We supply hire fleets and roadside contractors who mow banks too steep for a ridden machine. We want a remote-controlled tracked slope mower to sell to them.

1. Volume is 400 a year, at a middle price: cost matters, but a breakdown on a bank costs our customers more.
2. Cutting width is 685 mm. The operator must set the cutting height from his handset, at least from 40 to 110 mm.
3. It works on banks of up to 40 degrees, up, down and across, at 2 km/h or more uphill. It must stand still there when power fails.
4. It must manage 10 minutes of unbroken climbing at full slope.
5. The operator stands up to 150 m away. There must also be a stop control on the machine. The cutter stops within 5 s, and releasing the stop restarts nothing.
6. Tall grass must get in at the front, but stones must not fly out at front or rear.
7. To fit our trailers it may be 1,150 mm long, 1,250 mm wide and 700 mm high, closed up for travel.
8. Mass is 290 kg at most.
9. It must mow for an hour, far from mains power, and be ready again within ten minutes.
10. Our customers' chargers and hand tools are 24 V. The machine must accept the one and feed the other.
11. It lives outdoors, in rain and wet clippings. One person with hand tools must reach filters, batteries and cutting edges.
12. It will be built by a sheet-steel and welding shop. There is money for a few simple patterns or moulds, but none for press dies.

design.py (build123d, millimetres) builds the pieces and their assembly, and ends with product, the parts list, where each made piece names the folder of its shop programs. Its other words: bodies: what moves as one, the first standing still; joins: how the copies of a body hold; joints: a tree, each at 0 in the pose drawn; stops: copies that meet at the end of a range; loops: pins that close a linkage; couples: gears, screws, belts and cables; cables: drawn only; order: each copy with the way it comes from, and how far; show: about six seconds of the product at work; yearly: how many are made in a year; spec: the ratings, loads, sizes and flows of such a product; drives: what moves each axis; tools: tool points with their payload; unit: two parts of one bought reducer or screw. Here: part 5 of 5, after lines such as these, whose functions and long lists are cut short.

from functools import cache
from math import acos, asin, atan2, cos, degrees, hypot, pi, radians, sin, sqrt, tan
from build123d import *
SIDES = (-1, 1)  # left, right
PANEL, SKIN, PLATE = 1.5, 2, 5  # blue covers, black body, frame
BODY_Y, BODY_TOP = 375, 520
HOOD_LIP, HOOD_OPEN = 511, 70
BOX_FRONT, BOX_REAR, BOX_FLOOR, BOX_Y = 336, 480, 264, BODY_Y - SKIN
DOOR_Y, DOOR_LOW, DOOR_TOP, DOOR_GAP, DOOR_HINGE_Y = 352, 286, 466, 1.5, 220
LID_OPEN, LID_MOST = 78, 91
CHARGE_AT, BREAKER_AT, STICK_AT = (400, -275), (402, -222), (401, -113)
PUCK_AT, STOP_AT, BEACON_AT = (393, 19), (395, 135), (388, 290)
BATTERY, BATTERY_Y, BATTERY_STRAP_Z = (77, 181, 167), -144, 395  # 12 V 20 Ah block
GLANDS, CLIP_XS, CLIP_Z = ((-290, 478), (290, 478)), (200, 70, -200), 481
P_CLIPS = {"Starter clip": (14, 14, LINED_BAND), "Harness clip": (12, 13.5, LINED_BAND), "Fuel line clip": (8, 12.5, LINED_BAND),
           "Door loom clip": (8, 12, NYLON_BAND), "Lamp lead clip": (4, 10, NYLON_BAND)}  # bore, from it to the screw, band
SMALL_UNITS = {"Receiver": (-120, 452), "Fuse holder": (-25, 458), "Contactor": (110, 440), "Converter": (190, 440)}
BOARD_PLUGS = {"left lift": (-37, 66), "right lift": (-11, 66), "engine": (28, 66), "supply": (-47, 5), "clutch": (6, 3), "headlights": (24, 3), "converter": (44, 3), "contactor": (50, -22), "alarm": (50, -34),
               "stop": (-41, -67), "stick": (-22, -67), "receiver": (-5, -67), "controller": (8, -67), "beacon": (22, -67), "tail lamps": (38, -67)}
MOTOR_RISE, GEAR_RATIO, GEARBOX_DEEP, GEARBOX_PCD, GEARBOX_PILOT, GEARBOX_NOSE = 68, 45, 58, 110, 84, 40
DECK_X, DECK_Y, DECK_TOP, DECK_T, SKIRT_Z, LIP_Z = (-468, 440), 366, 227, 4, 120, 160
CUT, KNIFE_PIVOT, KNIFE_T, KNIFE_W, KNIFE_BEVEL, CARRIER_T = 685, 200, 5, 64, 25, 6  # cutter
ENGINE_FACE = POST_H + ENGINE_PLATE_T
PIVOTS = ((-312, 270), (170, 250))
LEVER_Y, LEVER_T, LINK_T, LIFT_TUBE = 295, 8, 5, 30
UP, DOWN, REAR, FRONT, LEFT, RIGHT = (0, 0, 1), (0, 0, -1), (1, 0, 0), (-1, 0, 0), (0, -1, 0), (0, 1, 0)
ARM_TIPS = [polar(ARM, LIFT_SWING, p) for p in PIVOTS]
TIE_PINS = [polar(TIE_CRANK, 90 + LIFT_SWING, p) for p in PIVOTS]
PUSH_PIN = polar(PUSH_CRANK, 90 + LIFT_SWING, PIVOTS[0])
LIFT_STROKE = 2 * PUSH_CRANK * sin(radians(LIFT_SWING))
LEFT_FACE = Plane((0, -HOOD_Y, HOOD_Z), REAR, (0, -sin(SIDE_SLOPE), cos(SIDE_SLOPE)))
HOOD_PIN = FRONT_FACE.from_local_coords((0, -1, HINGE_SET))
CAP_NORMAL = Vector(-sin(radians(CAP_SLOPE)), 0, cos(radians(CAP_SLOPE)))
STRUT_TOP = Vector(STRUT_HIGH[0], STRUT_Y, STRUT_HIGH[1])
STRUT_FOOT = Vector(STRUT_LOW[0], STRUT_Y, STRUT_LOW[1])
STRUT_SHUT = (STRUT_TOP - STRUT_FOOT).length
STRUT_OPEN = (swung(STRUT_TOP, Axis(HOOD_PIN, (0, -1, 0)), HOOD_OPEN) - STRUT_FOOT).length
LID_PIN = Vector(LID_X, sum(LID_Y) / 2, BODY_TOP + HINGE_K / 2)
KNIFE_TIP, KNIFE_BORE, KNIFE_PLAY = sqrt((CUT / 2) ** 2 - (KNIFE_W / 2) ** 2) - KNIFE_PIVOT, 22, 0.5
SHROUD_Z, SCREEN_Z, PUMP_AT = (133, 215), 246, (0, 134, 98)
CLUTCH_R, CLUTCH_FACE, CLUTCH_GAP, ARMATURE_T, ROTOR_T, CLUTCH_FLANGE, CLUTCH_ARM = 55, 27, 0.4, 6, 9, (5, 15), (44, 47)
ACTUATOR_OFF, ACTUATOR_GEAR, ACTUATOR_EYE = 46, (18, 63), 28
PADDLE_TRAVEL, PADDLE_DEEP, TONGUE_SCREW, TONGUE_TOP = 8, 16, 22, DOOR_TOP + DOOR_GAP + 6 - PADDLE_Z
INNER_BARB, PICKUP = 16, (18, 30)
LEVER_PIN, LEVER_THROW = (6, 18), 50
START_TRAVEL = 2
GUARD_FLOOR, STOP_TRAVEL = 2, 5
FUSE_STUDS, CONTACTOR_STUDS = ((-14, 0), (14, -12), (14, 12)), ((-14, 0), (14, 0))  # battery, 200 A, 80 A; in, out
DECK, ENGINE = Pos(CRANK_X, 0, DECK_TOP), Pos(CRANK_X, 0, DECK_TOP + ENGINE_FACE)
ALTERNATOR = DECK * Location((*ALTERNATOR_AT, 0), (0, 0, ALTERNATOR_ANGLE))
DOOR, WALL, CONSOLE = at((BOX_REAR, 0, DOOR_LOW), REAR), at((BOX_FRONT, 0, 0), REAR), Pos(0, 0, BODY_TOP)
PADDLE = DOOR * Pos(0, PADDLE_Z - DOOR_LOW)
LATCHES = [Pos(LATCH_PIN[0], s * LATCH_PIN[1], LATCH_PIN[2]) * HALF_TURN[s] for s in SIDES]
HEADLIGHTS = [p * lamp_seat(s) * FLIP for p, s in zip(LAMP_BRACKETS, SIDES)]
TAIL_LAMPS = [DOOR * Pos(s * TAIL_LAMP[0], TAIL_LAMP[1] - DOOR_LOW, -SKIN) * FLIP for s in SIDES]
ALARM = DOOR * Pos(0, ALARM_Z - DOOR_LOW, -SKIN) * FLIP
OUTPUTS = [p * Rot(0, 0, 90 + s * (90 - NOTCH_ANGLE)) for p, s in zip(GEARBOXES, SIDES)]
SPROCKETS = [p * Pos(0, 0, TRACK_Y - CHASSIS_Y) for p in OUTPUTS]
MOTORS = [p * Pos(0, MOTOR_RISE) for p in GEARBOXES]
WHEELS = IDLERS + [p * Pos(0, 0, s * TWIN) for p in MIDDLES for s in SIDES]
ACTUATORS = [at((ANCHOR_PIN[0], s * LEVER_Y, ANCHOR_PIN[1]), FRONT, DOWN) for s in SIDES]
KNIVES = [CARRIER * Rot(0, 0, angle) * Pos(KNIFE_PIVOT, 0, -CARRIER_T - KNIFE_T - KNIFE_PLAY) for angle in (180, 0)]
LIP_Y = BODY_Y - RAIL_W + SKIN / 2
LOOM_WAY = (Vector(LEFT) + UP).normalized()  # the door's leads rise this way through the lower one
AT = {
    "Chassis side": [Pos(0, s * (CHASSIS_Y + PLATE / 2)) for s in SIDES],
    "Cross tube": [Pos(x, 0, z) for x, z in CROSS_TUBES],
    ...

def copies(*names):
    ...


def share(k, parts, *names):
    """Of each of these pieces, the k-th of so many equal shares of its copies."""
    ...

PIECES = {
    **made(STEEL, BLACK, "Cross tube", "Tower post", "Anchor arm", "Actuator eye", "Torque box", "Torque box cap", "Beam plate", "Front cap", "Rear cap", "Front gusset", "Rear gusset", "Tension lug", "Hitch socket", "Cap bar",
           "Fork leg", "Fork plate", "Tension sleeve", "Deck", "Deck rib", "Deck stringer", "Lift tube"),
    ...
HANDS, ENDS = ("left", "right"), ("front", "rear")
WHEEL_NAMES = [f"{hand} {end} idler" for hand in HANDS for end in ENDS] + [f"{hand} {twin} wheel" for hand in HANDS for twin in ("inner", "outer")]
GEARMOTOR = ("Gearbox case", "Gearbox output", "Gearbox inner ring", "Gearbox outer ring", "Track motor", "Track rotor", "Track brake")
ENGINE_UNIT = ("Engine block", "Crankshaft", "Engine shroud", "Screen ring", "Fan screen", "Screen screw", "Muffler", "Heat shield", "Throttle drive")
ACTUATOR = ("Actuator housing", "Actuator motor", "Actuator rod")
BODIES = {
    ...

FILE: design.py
    "alternator": copies("Alternator rotor"),
    "hood": copies("Hood top", "Hood left", "Hood right", "Hood bar", "Strut bracket", "Hood handle", "Handle screw", "Latch keeper", "Keeper screw", "Keeper nut", "Hood eye leaf", "Hood hinge nut")
            + share(1, 2, "Hood hinge screw") + share(0, 2, "Ball stud") + copies("Stud bolt"),
    "strut": copies("Strut tube"),
    "strut rod": copies("Strut rod"),
    **{f"{hand} latch": share(k, 2, "Latch strap") for k, hand in enumerate(HANDS)},
    "lid": copies("Lid", "Lid end", "Lid eye leaf") + share(1, 2, "Lid hinge nut"),
    "door": copies("Door", "Door stud", "Tail lamp", "Voice alarm", "Door nut", "Paddle case", "Door eye leaf", "Lamp lead clip") + share(1, 2, "Door hinge screw", "Door loom clip"),
    "paddle": copies("Paddle", "Latch tongue", "Tongue screw"),
    "stop button": copies("Stop head"),
    "start button": copies("Start button"),
    "breaker": copies("Breaker lever"),
}


def joined(how, these, those):
    """Each of these copies to one of those, in even shares."""
    return [[copy, those[k * len(those) // len(these)], how] for k, copy in enumerate(these)]


CHASSIS, BODY_SIDES = copies("Chassis side"), copies("Left side", "Right side")
JOINS = [
    # Steel is MAG-welded, long seams in stitches of 25 every 100; the filler neck is spin-welded
    *[j for name in ("Front cap", "Rear cap", "Front gusset", "Rear gusset", "Tower post", "Torque box", "Torque box cap") for j in joined("weld", copies(name), CHASSIS)],
    *joined("weld", copies("Hitch socket"), CHASSIS + copies("Box side")),
    *[j for rib in copies("Deck rib") for j in joined("weld", copies("Deck stringer"), [rib])],
    *[j for name, to in (("Beam plate", "Front cap"), ("Beam plate", "Rear cap"), ("Front gusset", "Front cap"), ("Rear gusset", "Rear cap"), ("Tension lug", "Front cap"), ("Box side", "Console"), ("Box side", "Box wall"),
                         ("Console", "Box wall"), ("Door stop", "Console"), ("Tank tray", "Box wall"), ("Fork leg", "Fork plate"), ("Tension sleeve", "Fork plate"), ("Deck rib", "Deck"), ("Deck stringer", "Deck"), ("Front lug", "Deck"), ("Rear lug", "Deck"),
                         ("Anchor arm", "Tower post"), ("Actuator eye", "Anchor arm"), ("Torque box", "Box wall"), ("Torque box cap", "Torque box"),
                         ("Hood bar", "Hood top"), ("Hood left", "Hood top"), ("Hood right", "Hood top"), ("Strut bracket", "Hood left"), ("Lid end", "Lid"), ("Filler neck", "Fuel tank")) for j in joined("weld", copies(name), copies(to))],
    *[j for copy in copies("Cross tube", "Nose", "Box wall") for j in joined("weld", CHASSIS, [copy])],
    *[j for to in (CHASSIS, copies("Nose"), copies("Cap bar"), copies("Box side")) for j in joined("weld", BODY_SIDES, to)],
    *joined("weld", copies("Front lever", "Rear lever"), copies("Lift tube")),
    *joined("press", copies("Panel clinch nut"), BODY_SIDES),
    *joined("press", copies("Rail clinch nut"), BODY_SIDES),
    *joined("press", copies("Strap clinch nut"), copies("Box wall", "Tank tray")),
    *joined("press", copies("Lamp clinch nut"), copies("Left lamp bracket", "Right lamp bracket")),
    *[j for name in ("Arm bush", "Tie bush") for j in joined("press", copies(name), copies("Front lever", "Rear lever"))],
    *[j for name, to in (("Console clinch nut", "Console"), ("Wall clinch nut", "Box wall"), ("Tray clinch nut", "Tank tray"), ("Board standoff", "Box wall"), ("Door stud", "Door"), ("Wheel outer ring", "Wheel"), ("Lift bush", "Lift tube"),
                         ("Strut stud", "Left side"), ("Spindle inner ring", "Blade hub"), ("Stay grommet", "Stay sleeve"), ("Shaft seal", "Gearbox case"), ("Fuel cock", "Fuel tank")) for j in joined("press", copies(name), copies(to))],
    *joined("press", copies("Actuator motor"), copies("Actuator housing")),
    *joined("linked", copies("Chain"), copies("Chain rod")),  # the rod is no eye: its two nuts and the bar's slots keep the chains on it
    *joined("clamp", copies("Cable clip"), BODY_SIDES),
    *joined("glue", copies("Strap pad"), copies("Battery strap", "Tank strap")),
    *joined("glue", copies("Battery pad"), copies("Battery strap")),
    ["Hood seal-1", "Console-1", "glue"],
    ["Fuel pickup-1", "Fuel tank-1", "rests"],
]


def hinge(name, on, moves, point, axis, **more):
    return {"name": name, "type": "hinge", "on": on, "moves": moves, "at": list(point), "axis": list(axis), **more}


def slide(name, on, moves, point, axis, travel, **more):
    return {**hinge(name, on, moves, point, axis, range=travel, **more), "type": "slide"}


def beside(point, y):
    return [point[0], y, point[1]]


LATCH_OPEN, DOOR_OPEN = 179, 157  # the strap lies on its bracket; the heads of the door's hinge screws meet
JOINTS = [
    *[hinge(f"{hand} track", "frame", f"{hand} sprocket", p.position, LEFT) for hand, p in zip(HANDS, SPROCKETS)],
    *[hinge(f"{hand} rotor", "frame", f"{hand} rotor", p.position, LEFT) for hand, p in zip(HANDS, MOTORS)],
    *[hinge(name, "frame", name, p.position, LEFT) for name, p in zip(WHEEL_NAMES, WHEELS)],
    *[hinge(f"{end} levers", "frame", f"{end} levers", beside(pivot, 0), LEFT) for end, pivot in zip(ENDS, PIVOTS)],
    hinge("deck", "front levers", "deck", beside(ARM_TIPS[0], 0), LEFT),
    *[hinge(f"{hand} tie", "front levers", f"{hand} tie", beside(TIE_PINS[0], s * LEVER_Y), LEFT) for hand, s in zip(HANDS, SIDES)],
    *[hinge(f"{hand} actuator", "frame", f"{hand} actuator", p.position, LEFT) for hand, p in zip(HANDS, ACTUATORS)],
    *[slide(f"{hand} lift", f"{hand} actuator", f"{hand} rod", p.position, FRONT, [-LIFT_STROKE, 0]) for hand, p in zip(HANDS, ACTUATORS)],
    hinge("blade", "deck", "blade", DECK.position, DOWN),
    *[hinge(f"{end} knife", "blade", f"{end} knife", p.position, UP) for end, p in zip(ENDS, KNIVES)],
    hinge("alternator", "deck", "alternator", ALTERNATOR.position, DOWN),
    *[hinge(f"{hand} latch", "frame", f"{hand} latch", p.position, (-s, 0, 0), range=[0, LATCH_OPEN], holds_by=[f"Latch strap-{k + 1}", f"Latch keeper-{k + 1}"]) for k, (hand, s, p) in enumerate(zip(HANDS, SIDES, LATCHES))],
    hinge("lid", "frame", "lid", LID_PIN, LEFT, range=[-LID_OPEN, LID_MOST - LID_OPEN], holds_by=["Lid pin leaf-1", "Lid eye leaf-1"]),
    hinge("hood", "frame", "hood", HOOD_PIN, LEFT, range=[0, HOOD_OPEN], after={"lid": -LID_OPEN, "left latch": LATCH_OPEN, "right latch": LATCH_OPEN}, holds_by=["Strut tube-1", "Strut rod-1"]),
    hinge("strut", "frame", "strut", STRUT_FOOT, LEFT),
    slide("strut rod", "strut", "strut rod", STRUT_TOP, (STRUT_TOP - STRUT_FOOT).normalized(), [0, STRUT_OPEN - STRUT_SHUT]),
    hinge("door", "frame", "door", DOOR.position, RIGHT, range=[0, DOOR_OPEN], after={"paddle": PADDLE_TRAVEL}, holds_by=["Door pin leaf-1", "Door eye leaf-1"]),
    slide("paddle", "door", "paddle", PADDLE.position, DOWN, [0, PADDLE_TRAVEL], holds_by=["Paddle case-1", "Paddle-1"]),
    slide("stop button", "frame", "stop button", (*STOP_AT, BODY_TOP), DOWN, [0, STOP_TRAVEL], holds_by=["Stop body-1", "Stop head-1"]),
    slide("start button", "frame", "start button", AT["Start button"][0].position, DOWN, [0, START_TRAVEL], holds_by=["Stick panel-1", "Start button-1"]),
    hinge("breaker", "frame", "breaker", (BREAKER_AT[0] + LEVER_PIN[0], BREAKER_AT[1], BODY_TOP + LEVER_PIN[1]), RIGHT, range=[0, LEVER_THROW], holds_by=["Breaker-1", "Breaker lever-1"]),
]


def put(these, *moves, **more):
    """One step; the moves lead from the copies' place outward."""
    return {"put": these if isinstance(these, list) else copies(these), **({"path": [list(Vector(m)) for m in moves]} if moves else {}), **more}


def way(direction, mm):
    return Vector(direction) * mm


def axis_of(copy):
    name, number = copy.rsplit("-", 1)
    return Plane(AT[name][int(number) - 1]).z_dir


def fit(these, mm, *then):
    """Steps for copies that come in along their own axes: those that point the same way go together."""
    steps = {}
    for copy in these if isinstance(these, list) else copies(these):
        steps.setdefault(tuple(round(c, 4) for c in axis_of(copy)), []).append(copy)
    return [put(alike, axis_of(alike[0]) * mm, *then) for alike in steps.values()]


def group(name, steps, *moves, **more):
    """Built aside, then put in as one."""
    return [{"group": name, "steps": steps}, put([f"@{name}"], *moves, **more)]


def wheel_steps(k):
    rings = [share(2 * k + end, 16, "Wheel inner ring", "Wheel outer ring") for end in (0, 1)]
    return [put(share(k, 8, "Wheel")), *fit(rings[0], 40), *fit(share(k, 10, "Long spacer"), -60), *fit(rings[1], 40)]


def gearmotor_steps(k, s):
    return [*group(f"{HANDS[k]} gearmotor", [put(share(k, 2, *GEARMOTOR)), *fit(share(k, 2, "Shaft seal"), -130)], way((0, s, 0), -128), way(UP, 400)), *fit(share(k, 2, "Gearbox bolt"), 200)]


def side_steps(k, s):
    """Sprocket and undercarriage of one side."""
    out, hand = (0, s, 0), HANDS[k]
    front, rear = [[*wheel_steps(i), *fit(share(i, 4, "Idler axle"), 80), *fit(share(i, 6, "Short spacer"), 20)] for i in (2 * k, 2 * k + 1)]
    fork = group(f"{hand} fork", [put(share(k, 2, "Fork plate")), put(share(k, 2, "Fork leg"), way(FRONT, 20)), put(share(k, 2, "Tension sleeve"), way(REAR, 20))], way(REAR, 150))
    twins = [put(share(k, 2, "Middle axle")), *fit(share(8 + k, 10, "Long spacer"), 100),
             *[step for i, sense in enumerate(SIDES) for step in group(WHEEL_NAMES[4 + 2 * k + i], wheel_steps(4 + 2 * k + i), way(out, 100 * sense))], *fit(share(4 + k, 6, "Short spacer"), 20)]
    ends = share(k, 3, "Axle washer", "Axle screw") + share(4 + k, 6, "Axle washer", "Axle screw")
    return [
        put(share(k, 2, "Sprocket key"), Plane(OUTPUTS[k]).x_dir * 10, way(out, 150)), *[step for name in ("Sprocket", "Sprocket washer", "Sprocket lock washer", "Sprocket screw") for step in fit(share(k, 2, name), 150)],
        *group(WHEEL_NAMES[2 * k], front + fork, way(FRONT, 300)), *group(WHEEL_NAMES[2 * k + 1], rear + fit(share(k, 2, "Packing washer"), 20), way(REAR, 250)), *group(f"{hand} twins", twins, way(DOWN, 200)),
        *fit(share(k, 2, "Slot bush"), 30, way(DOWN, 100)), *fit([c for c in ends if "washer" in c], 30, way(DOWN, 100)), *fit([c for c in ends if "screw" in c], 30, way(DOWN, 100)),
        put(share(2 * k, 6, "Axle shim"), way(FRONT, 80)), put(share(2 * k + 1, 6, "Axle shim"), way(REAR, 80)), put(share(4 + k, 6, "Axle shim"), way(UP, 80)),
        put(share(2 * k + 1, 4, "Tension nut"), way(UP, 60), way(out, 150)), *group(f"{hand} tensioner", [put(share(k, 2, "Tension bolt")), *fit(share(2 * k, 4, "Tension nut"), -100)], way(REAR, 85), way(UP, 60), way(out, 150)),
    ]


def lift_steps(k):
    lever = copies(f"{ENDS[k].title()} lever")
    return [put(share(k, 2, "Lift tube")), put(lever[:1], way(LEFT, 120)), put(lever[1:], way(RIGHT, 120)),
            *[step for name in ("Lift bush", "Arm bush", "Arm sleeve", "Tie bush", "Tie sleeve", "Tie pin") for step in fit(share(k, 2, name), 40)]]


def curtain_steps(k):
    return [put(share(k, 2, "Chain bar")), put(share(k, 2, "Chain"), way(DOWN, 40)), *fit(share(k, 2, "Chain rod"), 750), *fit(share(k, 2, "Chain rod nut"), 20)]


def outside(k):
    return (0, SIDES[k], 0)


ORDER = [
    # The weldment, with its clinch nuts pressed in first
    put(CHASSIS[:1]), put("Cross tube", way(RIGHT, 50)), put(CHASSIS[1:], way(RIGHT, 50)), *[put(name, way(UP, 250)) for name in ("Tower post", "Anchor arm", "Actuator eye")],
    *[step for k in (0, 1) for step in group(f"{HANDS[k]} torque box", [put(share(k, 2, "Torque box")), put(share(k, 2, "Torque box cap"), way(FRONT, 20))], way(UP, 250))],
    *[put(share(k, 2, *names), way(outside(k), 200)) for k in (0, 1) for names in (("Front cap", "Rear cap"), ("Front gusset", "Rear gusset", "Tension lug"))],
    put("Beam plate", way(DOWN, 100)),
    *group("box wall", [put("Box wall"), *fit(copies("Wall clinch nut") + share(0, 2, "Strap clinch nut"), 10), *fit("Board standoff", -20)], way(UP, 300)),
    *group("tank tray", [put("Tank tray"), *fit(share(1, 2, "Strap clinch nut") + copies("Tray clinch nut"), 10)], way(FRONT, 20), way(UP, 300)),
    *[step for k in (0, 1) for step in group(f"{HANDS[k]} side", [put(BODY_SIDES[k:k + 1]), *fit(share(k, 2, "Panel clinch nut"), 10), *fit(share(k, 2, "Rail clinch nut"), 10),
                                                                    *(fit("Strut stud", -12, way(DOWN, 50)) if k == 0 else [])], way(UP, 300))],
    *group("console", [put("Console"), *fit("Console clinch nut", 10), put("Door stop", way(FRONT, 20))], way(UP, 300)),
    *[put(copies(name)[k::2], way(outside(k), 200)) for name in ("Box side", "Hitch socket") for k in (0, 1)], put("Nose", way(FRONT, 200)), put("Cap bar", CAP_NORMAL * 100),
    # Headlights, gearmotors, lift, sprockets and undercarriage
    *[step for k, hand in enumerate(HANDS) for step in group(f"{hand} headlight", [put(f"{hand.title()} lamp bracket"), *fit(share(k, 2, "Lamp clinch nut"), 10), *fit(share(k, 2, "Headlight"), 30), *fit(share(k, 2, "Lamp screw"), 30)],
                                                             way(REAR, 110), way(UP, 300))],
    *fit("Nose screw", 40), *fit("Nose nut", 15, way(REAR, 110), way(UP, 300)),
    *gearmotor_steps(0, -1), *gearmotor_steps(1, 1),
    *group("front lift", lift_steps(0), way(REAR, 40), way(DOWN, 400)), *group("rear lift", lift_steps(1), way(DOWN, 400)),
    *fit("Lift axle", 800), *[step for name in ("Lift shim", "Lift washer", "Lift screw") for step in fit(name, 150)],
    *[put(share(k, 2, "Tie rod"), way(outside(k), -150), way(UP, 300)) for k in (0, 1)], *fit("Tie nut", 150, way(UP, 300)),
    *side_steps(0, -1), *side_steps(1, 1),
    # Deck
    *group("deck", [
        put("Deck"), put("Deck rib", way(DOWN, 150)), put("Deck stringer", way(DOWN, 150)), put(copies("Front lug", "Rear lug"), way(UP, 50)),
        *fit("Exhaust baffle", 100), *fit("Baffle screw", 30), *fit("Baffle nut", 100),
        *group("spindle", [
            put("Spindle housing"), *fit(share(1, 2, "Spindle inner ring", "Spindle outer ring"), 60), *fit("Spindle spacer", -50), *fit(share(0, 2, "Spindle inner ring", "Spindle outer ring"), -40), *fit("Blade hub", -80),
            *group("coupling", [put("Spindle"), put("Spindle key", way(REAR, 30)), *fit("Coupling ring", 40), *fit("Coupling screw", 40)], way(UP, 120)),
        ], way(DOWN, 200)),
        *fit("Housing bolt", 30), *[step for k, end in enumerate(ENDS) for step in group(f"{end} curtain", curtain_steps(k), (SIDES[k] * 50, 0, 0))], *fit("Chain bar screw", 40), *fit("Chain bar nut", 20, way(DOWN, 100)),
    ], way(DOWN, 400)),
    *fit("Arm pin", 40, way(UP, 400)), *fit("Arm nut", 15, way(UP, 400)),
    # Power unit and cutter
    *group("power unit", [
        put(copies(*ENGINE_UNIT)), *fit("Engine plate", -100), *fit("Post stud", -60), *fit("Engine post", -60), *fit("Post nut", 40),
        put("Crank key", way(REAR, 10), way(DOWN, 90)), *fit("Crank pulley", -100), put(copies("Clutch field", "Clutch rotor", "Clutch armature", "Stay grommet"), way(DOWN, 100)),
        *[step for name in ("Crank washer", "Crank bolt", "Coupling pin", "Stay sleeve", "Stay bolt") for step in fit(name, 80)], *fit("Stay nut", 15, way(LEFT, 100)),
        put(copies("Alternator", "Alternator rotor"), way(UP, 200)), *fit("Alternator washer", 80), *fit("Alternator bolt", 80), put("V-belt", in_place="wound"),
    ], way(UP, 400)),
    # The pins have plugged into the coupling's ring; holes and pilots let the crank stand 0.9 mm off the spindle at most
    *fit("Lower post bolt", 200),
    *group("cutter", [put("Knife carrier"), *fit("Knife", -20), *fit("Knife bolt", -50), *fit("Knife washer", 30), *fit("Knife nut", 30)], way(DOWN, 150)), *fit(copies("Carrier bolt", "Spindle bolt"), 150),
    *[put(share(k, 2, *ACTUATOR), way(UP, 300)) for k in (0, 1)], *fit("Actuator pin", 50, way(UP, 300)), *fit("Actuator nut", 15, way(UP, 300)),
    put("Track", in_place="wound"),  # endless: it is levered over the front idler, drawn back by 34 mm, and then tensioned
    # Tank and electrics
    *group("tank", [put("Fuel tank"), *fit("Filler neck", 20), *fit("Fuel cock", 30), put("Fuel pickup", way(UP, 220)), *fit("Fuel cap", 30)], way(UP, 300)), *group("tank strap", [put("Tank strap"), *fit(share(1, 2, "Strap pad"), 200)], way(UP, 300)),
    *fit(share(1, 2, "Strap screw"), 300),
    put(copies("Breaker", "Breaker lever"), way(DOWN, 110), way(REAR, 200)), put(copies("Stick panel", "Start button"), way(DOWN, 110), way(REAR, 200)),
    put(copies("Red post", "Black post", "Charge socket", "Antenna", "Stop guard"), way(UP, 100)), put(copies("Stop body", "Stop head"), way(UP, 120)), put(copies("Beacon base", "Beacon lens"), way(UP, 100)),
    put("Beacon cage", way(UP, 120)), *fit(copies("Panel nut", "Stop nut"), 80, way(REAR, 200)), *fit("Console screw", 100), put("Hood seal", way(UP, 50)),
    *group("lid", [put("Lid"), *[put(share(k, 2, "Lid end"), way(outside(k), 20)) for k in (0, 1)],
                   *[put(share(k, 2, "Lid pin leaf", "Lid eye leaf"), axis_of("Lid eye leaf-1") * 20) for k in (0, 1)], *fit(share(1, 2, "Lid hinge nut"), 15)], way(UP, 100)),
    *fit(share(0, 2, "Lid hinge nut"), 120, way(REAR, 200)),
    *fit("Cable gland", 14, way(DOWN, 70), way(REAR, 200)), *fit("Gland nut", 35, way(UP, 200)), *[put(share(k, 2, "Cable clip"), way(DOWN, 11), way(outside(k), -20), way(UP, 200)) for k in (0, 1)],
    *fit("Fuse block", 25, way(REAR, 200)), *fit("Fuse block screw", 30, way(REAR, 200)),
    put(copies(*SMALL_UNITS), way(REAR, 20), way(DOWN, 15), way(REAR, 200)), put("Motor controller", way(UP, 10), way(REAR, 200)), *fit("Control board", 60, way(LEFT, 15), way(REAR, 200)), *fit(copies("Unit screw", "Board screw"), 200),
    *[put([copy], way(REAR, 35), way(UP, 20), way(REAR, 200)) for copy in copies("Battery")], *group("battery strap", [put("Battery strap"), *fit(share(0, 2, "Strap pad"), 100), *fit("Battery pad", 10, way(FRONT, 100))], way(REAR, 200)), *fit(share(0, 2, "Strap screw"), 200),
    # Each P-clip is closed round its leads, at their marks, and screwed down
    *fit(["Starter clip-1", "Harness clip-1"], 15, way(REAR, 60), way(UP, 300)), *fit(share(0, 2, "Clip screw"), 15, way(REAR, 60), way(UP, 300)),
    *fit(["Harness clip-2", "Fuel line clip-1"], 300), *fit(share(1, 2, "Clip screw"), 300),
    *fit(share(0, 2, "Door loom clip"), 30, way(REAR, 200)), *fit("Floor clip screw", 30, way(REAR, 200)),
    # Covers and door
    put(copies("Strut tube", "Strut rod", "Ball stud"), way(RIGHT, 10), way(UP, 100)),
    *group("hood", [
        put("Hood top"), put("Hood left", LEFT_FACE.z_dir * 30), put("Hood right", way(UP, 30)), put(copies("Hood bar", "Strut bracket"), way(DOWN, 30)), *fit("Hood handle", 20), *fit("Handle screw", 30),
        *fit("Latch keeper", 20), *fit("Keeper screw", 30), *fit("Keeper nut", 20), *[put(share(k, 2, "Hood pin leaf", "Hood eye leaf"), way(DOWN, 20)) for k in (0, 1)], *fit(share(1, 2, "Hood hinge screw"), 20), *fit("Hood hinge nut", 20),
    ], (-14, 0, 12), way(UP, 200)),
    *fit("Cap spacer", 30), *fit("Nose cap", 30), *fit(share(0, 2, "Hood hinge screw") + copies("Cap screw"), 30),
    *fit("Stud bolt", 12, way(FRONT, 170), way(DOWN, 45), way(LEFT, 150)),
    *[put(share(k, 2, "Latch bracket", "Latch strap"), axis_of(f"Latch strap-{k + 1}") * 60) for k in (0, 1)], *fit("Latch screw", 40),
    *[put(share(k, 2, "Door pin leaf", "Door eye leaf"), way(FRONT, 10), way(UP, 40), way(REAR, 60)) for k in (0, 1)], *fit(share(0, 2, "Door hinge screw"), 20),
    *group("door", [put("Door"), *fit("Door stud", -20), *fit(copies("Tail lamp", "Voice alarm"), 30), put(copies("Paddle case", "Paddle"), way(REAR, 30)),
                    *fit(["Door loom clip-2", "Lamp lead clip-1"], 30), *fit("Door nut", 30), *fit("Latch tongue", -30), *fit("Tongue screw", 20)],
           way(DOWN, 7), way(REAR, 60), turn={"at": [BOX_REAR - SKIN, 0, DOOR_TOP + DOOR_GAP], "axis": list(LEFT), "angle": 8}),
    *fit(share(1, 2, "Door hinge screw"), 20),
    *[put(share(k, 2, "Side panel"), way(outside(k), 5), way(UP, 200)) for k in (0, 1)], *fit("Panel screw", 10, way(UP, 200)),
]


def cable(d, colour, *route):
    """Straight runs between corners that are rounded to four diameters. A body's name carries what follows it; a corner after None hangs free."""
    corners, body, free = [], "frame", False
    for item in route:
        if isinstance(item, str):
            body = item
        elif item is not None:
            corners.append((body, Vector(item), free))
        free = item is None
    runs = [b[1] - a[1] for a, b in zip(corners, corners[1:])]
    through = [(*corners[0][:2], runs[0])]
    room = [run.length * (0.95 if k in (0, len(runs) - 1) else 0.49) for k, run in enumerate(runs)]
    for k, ((body, point, free), before, after) in enumerate(zip(corners[1:], runs, runs[1:])):
        reach = min(4 * d * tan(radians(before.get_angle(after)) / 2) + d, *room[k:k + 2])
        through += [(body, point - before.normalized() * reach, before), (body, point + after.normalized() * reach, after)] * (not free)
    through.append((*corners[-1][:2], runs[-1]))
    return {"d": d, "finish": f"{colour} rubber", "through": [[body, list(point), list(run.normalized())] for body, point, run in through]}


def lead(name, point, way_out, mm=35):
    """A terminal on a piece, in the piece's coordinates, and the corner that its cable runs straight to."""
    place = AT[name][0] if isinstance(name, str) else name
    return [(place * Pos(Vector(point) + Vector(way_out) * out)).position for out in (0, mm)]


def plug(name, mm=40):
    return lead("Control board", (*BOARD_PLUGS[name], 10), UP, mm)


def pole(battery, side, mm=35):
    return lead(AT["Battery"][battery], (BATTERY[0] / 2 - 12, side * (BATTERY[1] / 2 - 12), BATTERY[2] - 6), UP, mm)


def terminal(k, mm=50):
    return lead("Motor controller", (40, 16 * k - 40, 52), UP, mm)


def lug(name, place, high):
    """The top of a unit's stud; a ring terminal leaves it sideways."""
    return lead(name, (*place, high), UP)[0]


def gland(side, dy, dz, behind, before=40):
    """Through a gland, forward, between corners that lie so far behind and before the wall."""
    y, z = GLANDS[side > 0]
    return [(BOX_FRONT + behind, y + dy, z + dz), (BOX_FRONT - before, y + dy, z + dz)]


def stud(pole, mm):
    """The fuse block's minus (-1) or plus (1) stud."""
    return lead("Fuse block", (14 * pole, 14, 30), UP, mm)


def branch(k, mm):
    """Where a fused pair leaves the block."""
    return lead("Fuse block", (16 * k - 16, -10, 26), UP, mm)


def clipped(copy, heading, behind, before, seat=(0, 0, 0)):
    """Through a P-clip, between corners that lie so far behind and before it; seat is the lead's place in the bundle."""
    name, number = copy.rsplit("-", 1)
    bore, reach, band = P_CLIPS[name]
    middle = (AT[name][int(number) - 1] * Pos(reach, 0, bore / 2 + band[1])).position + seat
    return [middle - way(heading, behind), middle + way(heading, before)]


def starter_loop(dy, z):
    """From the tray's left flange, in a bow under the track motor, to a terminal on the starter."""
    return [*clipped("Starter clip-1", FRONT, 85 + 2 * dy, 22, (0, dy, 0)), "deck", None, (120, 3 * dy - 222, 305), None, (50, -225, DECK_TOP + ENGINE_FACE + z), *back(lead(ENGINE, (60, -139, z), LEFT, 18))]


def harness_loop(dy):
    """From the tray's right flange, hanging under the fuel hose and behind the engine's plate, up to the alternator's cover."""
    return [*clipped("Harness clip-1", FRONT, 85, 90, (0, dy, 0)), (40, 176 + dy, 284), "deck", None, (-45, 184 + dy, 325), *clipped("Harness clip-2", FRONT, 35, 24, (0, dy, 0))]


def door_loop(dx, dz):
    """From the clip on the box floor along the hinge, in an arch and a drip loop, to the clip on the door."""
    return [*clipped("Door loom clip-1", LEFT, 46, 28, (dx, 0, dz)), "door", None, (440 + dx, 230, 350), None, (464 + dx, 170, 316), (468 + dx, 80, 275 + dz),
            *clipped("Door loom clip-2", LOOM_WAY, 12, 16, Vector(dx, 0, 0) + LOOM_WAY.cross(Vector(REAR)) * dz)]


def back(corners):
    return corners[::-1]


BATTERY_STUD, MAIN_STUD, ALTERNATOR_STUD = (lug("Fuse holder", place, 30) for place in FUSE_STUDS)
CONTACTOR_IN, CONTACTOR_OUT = (lug("Contactor", place, 56) for place in CONTACTOR_STUDS)
MINUS_POLE = pole(0, -1)[0]

# Supply rails
#   24 V power: two 12 V 20 Ah blocks in series; 200 A fuse, 200 A contactor, motor controller, and back to the minus pole, all in 25 mm2 (78 A rated, 180 A peak).
#     Each track motor, with its Hall sensors and brake, is on one of the controller's channels (3 x 6 mm2 and 7 x 0.5 mm2; 39 A rated, 90 A peak).
#     The starter hangs on the 200 A fuse too, and the engine block on the minus pole (16 mm2).
#   28 V, 55 A: the alternator charges the battery through its own 80 A fuse (10 mm2); no switch parts them. Its case is earthed to the engine block.
#   24 V switched: the 63 A breaker, both poles in series, alone feeds the fuse block (10 mm2). Off, it leaves the board dead: contactor and clutch drop, the brakes set and the ignition is earthed.
#     Fused branches: control board 30 A (2 x 4 mm2, 14 A with every load on), charging socket 15 A (2 x 1.5 mm2; it charges with the breaker on), tool posts 30 A (4 mm2).
#   On the board, behind plug-in fuses: 10 A for the lift actuators (2.9 A each, each reversed by its own relays and kept in step by its potentiometer); 10 A for clutch (2.3 A),
#     starter's solenoid (3.5 A), headlights (1 A) and converter (1 A); 3 A for beacon, tail lamps and alarm; 3 A for logic, relay coils and the contactor's coil.
#   12 V, 2 A: from the converter, through the board, to the throttle servo. The engine's lead also carries solenoid, ignition and speed signal, which its own loom takes on.
#   5 V, 0.5 A: from the board's regulator to its microcontroller and tilt sensor, the receiver, the joystick and the actuators' potentiometers.
#   The stop button's two contacts (4 cores) hold in the relay that feeds the coils of the contactor and of all other relays: pressed, it cuts the drives, sets the brakes, drops the clutch and earths the ignition.
#     Twisting it free starts nothing: the start button must be pressed, and the microcontroller, which reads both, clears its outputs meanwhile.
CABLES = [
    cable(2, "black", *pole(0, 1, 16), *back(pole(1, -1, 16))),  # flat braid between the blocks
    cable(9, "red", *pole(1, 1, 31), (403, -39, 458), BATTERY_STUD),
    cable(9, "red", MAIN_STUD, (394, 60, 442), CONTACTOR_IN),
    cable(9, "red", CONTACTOR_OUT, (392, 190, 440), terminal(5)[0]),
    cable(9, "black", MINUS_POLE, (434, -313, 427), (434, 100, 422), (434, 190, 369), terminal(4)[0]),
    cable(6, "red", BATTERY_STUD, (374, -150, 447), *back(lead("Breaker", (-28, 9, -50), DOWN, 23))),
    cable(2, "red", *lead("Breaker", (28, 9, -50), DOWN, 9), *back(lead("Breaker", (28, -9, -50), DOWN, 9))),  # flat link between the poles
    cable(6, "red", *lead("Breaker", (-28, -9, -50), DOWN, 23), (434, -231, 447), (434, -170, 434), (434, 60, 434), (418, 144, 400), stud(1, 50)[0]),
    cable(6, "black", *stud(-1, 50), (410, 160, 369), terminal(4)[0]),
    *[cable(4, colour, *lead(post, (0, 0, -32), DOWN, 38), (444, -280, z + 12), (444, -220, z), (444, 70, z), *back(branch(0, 60))) for colour, post, z in (("red", "Red post", 425), ("black", "Black post", 420))],
    cable(5, "black", *lead("Charge socket", (0, 0, -26), DOWN, 38), (450, -255, 450), (450, -180, 414), (448, 95, 414), *back(branch(1, 60))),
    cable(7, "red", *plug("supply", 86), (442, 146, 345), branch(2, 35)[0]),
    *[cable(10, "black", *terminal(1 + k, 62 - 30 * k), *([(450, 215, 400), (446, 170, 455), (446, -170, 461)] if s < 0 else [(432, 283, 385)]), *gland(s, -7 * s, -7, 104 - 8 * s, 58),
            (268, s * 227, 408), (224, s * 227, 408)) for k, s in enumerate(SIDES)],
    *[cable(5, "black", *plug(f"{hand} lift", 48), *[(425, 200, 465), (425, -240, 463)] * (s < 0), *gland(s, 7 * s, 8, 72), *[(x, s * (LIP_Y - 2.5), CLIP_Z) for x in (245, 40)],
            f"{hand} actuator", None, *back(lead(place, (-ACTUATOR_OFF, -26 * s, 40), (0, -s, 0), 24))) for hand, s, place in zip(HANDS, SIDES, ACTUATORS)],
    *[cable(4, "black", *plug("headlights", 56), *[(410, 235, 458), (417, 100, 460), (417, -250, 458)] * (s < 0), *gland(s, 12 * s, 0, 76),
            *[(x, s * (LIP_Y + 2.5), CLIP_Z) for x in (250, -260)], (-340, s * 355, 475), *back(lead(lamp, (0, 21, 10), RIGHT, 40))) for lamp, s in zip(HEADLIGHTS, SIDES)],
    # The leads to the deck are fine-stranded and sleeved; each is clipped to the tank tray, and goes on from there in a loop that serves every height of cut
    cable(7, "red", MAIN_STUD, (405, -30, 446), (405, -235, 455), *gland(-1, 8, 6, 66, 46), (286, -212, 480), *starter_loop(-3.5, 73)),
    cable(7, "black", MINUS_POLE, *gland(-1, -4, -9, 67), (304, -268, 395), *starter_loop(3.5, 52)),  # to the starter's flange
    cable(6, "red", ALTERNATOR_STUD, (420, 70, 484), *gland(1, -8, 6, 84), (296, 228, 480), *harness_loop(3), lead("Alternator", (28, 0, ENGINE_FACE + 134), UP)[0]),
    cable(6, "black", "deck", *lead("Alternator", (-60, 0, ENGINE_FACE + 53), FRONT, 20), (-95, 125, 345), (-50, 130, 320), (-46, 108, 320)),
    cable(6, "black", *plug("engine", 44), *gland(1, 0, 11, 64, 46), (290, 219, 486), *harness_loop(-3), (-215, 178, 460), (-215, 121, 460), (-215, 121, 425)),
    cable(4, "black", *plug("clutch", 36), *gland(1, 5, -10, 56), (308, 268, 395), *clipped("Harness clip-1", FRONT, 92, 60, (0, 0, -4)), (130, 140, 233),
          "deck", None, (140, 40, 233), None, (120, 0, 269), *back(lead(DECK, (CLUTCH_R + 5, 0, 42), REAR, 16))),
    # The door's three leads are fine-stranded, and share a braided sleeve between their clips; all sleeves are left out
    cable(4, "black", *plug("tail lamps", 45), *door_loop(-2, -0.2), (456, 40, 369), (456, -2, 369), *clipped("Lamp lead clip-1", LEFT, 15, 20), (440, -180, 361), *back(lead(TAIL_LAMPS[0], (0, 0, 16), UP, 22))),
    cable(4, "black", *plug("tail lamps", 45), *door_loop(2, -0.2), (470, 48, 356), (468, 200, 320), (440, 230, 320), *back(lead(TAIL_LAMPS[1], (0, 0, 16), UP, 22))),

    cable(3, "black", *plug("alarm", 50), *door_loop(0, 2.6), (462, 52, 340), (436, 40, 334), *back(lead(ALARM, (0, 0, 24), UP, 18))),
    cable(3, "black", *plug("beacon", 28), (384, 350, 330), (384, 350, 490), *back(lead("Beacon base", (0, 0, -14), DOWN, 10))),
    cable(3, "black", *plug("contactor", 22), (378, 260, 400), (372, 160, 412), *back(lead("Contactor", (24, 0, 38), REAR, 18))),
    cable(5, "black", *plug("stop", 46), (404, 215, 400), *back(lead("Stop body", (0, 0, -48), DOWN, 20))),
    cable(4, "black", *plug("converter", 18), (374, 240, 410), *back(lead("Converter", (24, 0, 14), REAR, 18))),
    cable(3, "black", *plug("receiver", 16), (372, 232, 330), (372, 232, 490), (348, 150, 490), (348, -70, 490), *back(lead("Receiver", (24, 0, 10), REAR, 20))),
    cable(2, "black", *lead("Antenna", (0, 0, -14), DOWN, 12), (356, -50, 494), (348, -120, 494), lead("Receiver", (0, 15, 10), RIGHT)[0]),
    cable(4, "black", *plug("stick", 100), (456, 250, 440), (432, 160, 472), (432, -60, 470), *back(lead("Stick panel", (0, 0, -34), DOWN, 16))),
    cable(4, "black", *plug("controller", 60), *back(terminal(0, 30))),
    # Fuel hose, clipped at each end: pick-up to cock inside the tank, cock to pump, pump to carburettor. The clip on the tray keeps the deck's loop from pulling on the cock; from there to the carburettor the hose has a heat-proof sleeve, left out too
    cable(7, "dark grey", *lead("Fuel pickup", (0, 0, PICKUP[1] / 2), UP, 47), (245, 0, 415), lead("Fuel cock", (0, 0, -INNER_BARB), DOWN)[0]),
    cable(8, "dark grey", *lead("Fuel cock", (0, 24, 5), RIGHT, 32), *clipped("Fuel line clip-1", RIGHT, 38, 18),
          "deck", None, (160, 230, 336), None, (2, 230, 405), *back(lead(ENGINE, Vector(PUMP_AT) + (12, 0, 0), RIGHT, 20))),
    cable(8, "dark grey", "deck", *lead(ENGINE, Vector(PUMP_AT) - (12, 0, 0), RIGHT, 42), (-100, 140, 412), (-150, 88, 402), (-193, 88, 402)),
]

product = {
    "name": "Radio-controlled tracked slope mower",
    "yearly": 400,
    "pieces": PIECES,
    "bodies": BODIES,
    "joins": JOINS,
    "joints": JOINTS,
    "loops": [
        {"between": ["deck", "rear levers"], "at": beside(ARM_TIPS[1], 0), "axis": list(LEFT)},
        *[{"between": [f"{hand} tie", "rear levers"], "at": beside(TIE_PINS[1], s * LEVER_Y), "axis": list(LEFT)} for hand, s in zip(HANDS, SIDES)],
        *[{"between": [f"{hand} rod", "front levers"], "at": beside(PUSH_PIN, s * LEVER_Y), "axis": list(LEFT)} for hand, s in zip(HANDS, SIDES)],
        {"between": ["strut rod", "hood"], "at": list(STRUT_TOP), "axis": list(LEFT), "type": "ball"},
    ],
    "couples": [
        *[{"follows": f"{hand} rotor", "drive": f"{hand} track", "ratio": -GEAR_RATIO, "between": share(k, 2, "Track rotor", "Gearbox output"), "unit": True} for k, hand in enumerate(HANDS)],
        *[{"follows": name, "drive": f"{HANDS[k // 2 % 2]} track", "between": [f"Wheel-{k + 1}", f"Sprocket-{k // 2 % 2 + 1}"], "belt": f"Track-{k // 2 % 2 + 1}"} for k, name in enumerate(WHEEL_NAMES)],
        {"follows": "alternator", "drive": "blade", "between": ["Alternator rotor-1", "Crank pulley-1"], "belt": "V-belt-1"},
    ],
    "stops": [
        {"joint": "hood", "at": 0, "between": ["Hood top-1", "Hood seal-1"]},
        {"joint": "hood", "at": HOOD_OPEN, "between": ["Strut rod-1", "Strut tube-1"]},
        {"joint": "lid", "at": -LID_OPEN, "between": ["Lid-1", "Console-1"]},
        {"joint": "lid", "at": LID_MOST - LID_OPEN, "between": ["Lid-1", "Hood top-1"]},
        {"joint": "door", "at": 0, "between": ["Door-1", "Door stop-1"]},
        {"joint": "door", "at": DOOR_OPEN, "between": ["Door hinge screw-6", "Door hinge screw-1"]},
        *[{"joint": f"{hand} latch", "at": LATCH_OPEN, "between": share(k, 2, "Latch strap", "Latch bracket")} for k, hand in enumerate(HANDS)],
    ],
    "drives": [
        # The engine is governed to 2700 rpm, 97 m/s at the tips
        *[{"joint": f"{hand} track", "by": share(k, 2, "Track motor", "Track rotor"), "rated": 106, "peak": 245, "speed": 400, "brake": True} for k, hand in enumerate(HANDS)],
        *[{"joint": f"{hand} lift", "by": share(k, 2, "Actuator housing", "Actuator rod"), "rated": 3000, "peak": 3000, "speed": 7, "brake": True} for k, hand in enumerate(HANDS)],
        {"joint": "blade", "by": ["Engine block-1", "Crankshaft-1"], "rated": 30.5, "peak": 33, "speed": 16200, "brake": True},
    ],
    "tools": [{"on": "Knife-2", "at": list((KNIVES[1] * Pos(KNIFE_TIP, KNIFE_W / 2)).position), "payload_kg": 0}],
    "cables": CABLES,
    "order": ORDER,
    "show": [
        {"move": {"lid": -LID_OPEN}, "seconds": 0.5},
        {"move": {"left lift": -80, "blade": 720}, "seconds": 1.5},
        {"move": {"left track": 360, "right track": 360, "blade": 2880}, "seconds": 2, "steady": True},
        {"move": {"left track": 180, "right track": 540, "blade": 3960}, "seconds": 1, "steady": True},
        {"move": {"left lift": 0}, "seconds": 1},
    ],
    "spec": {
        "size": [1070, 1110, 625], "grams": 251000, "volts": 24,
        "loads": [{"joint": "left track", "newton_metres": 245}, {"joint": "left lift", "newtons": 3000}, {"joint": "blade", "newton_metres": 33}],
    },
}
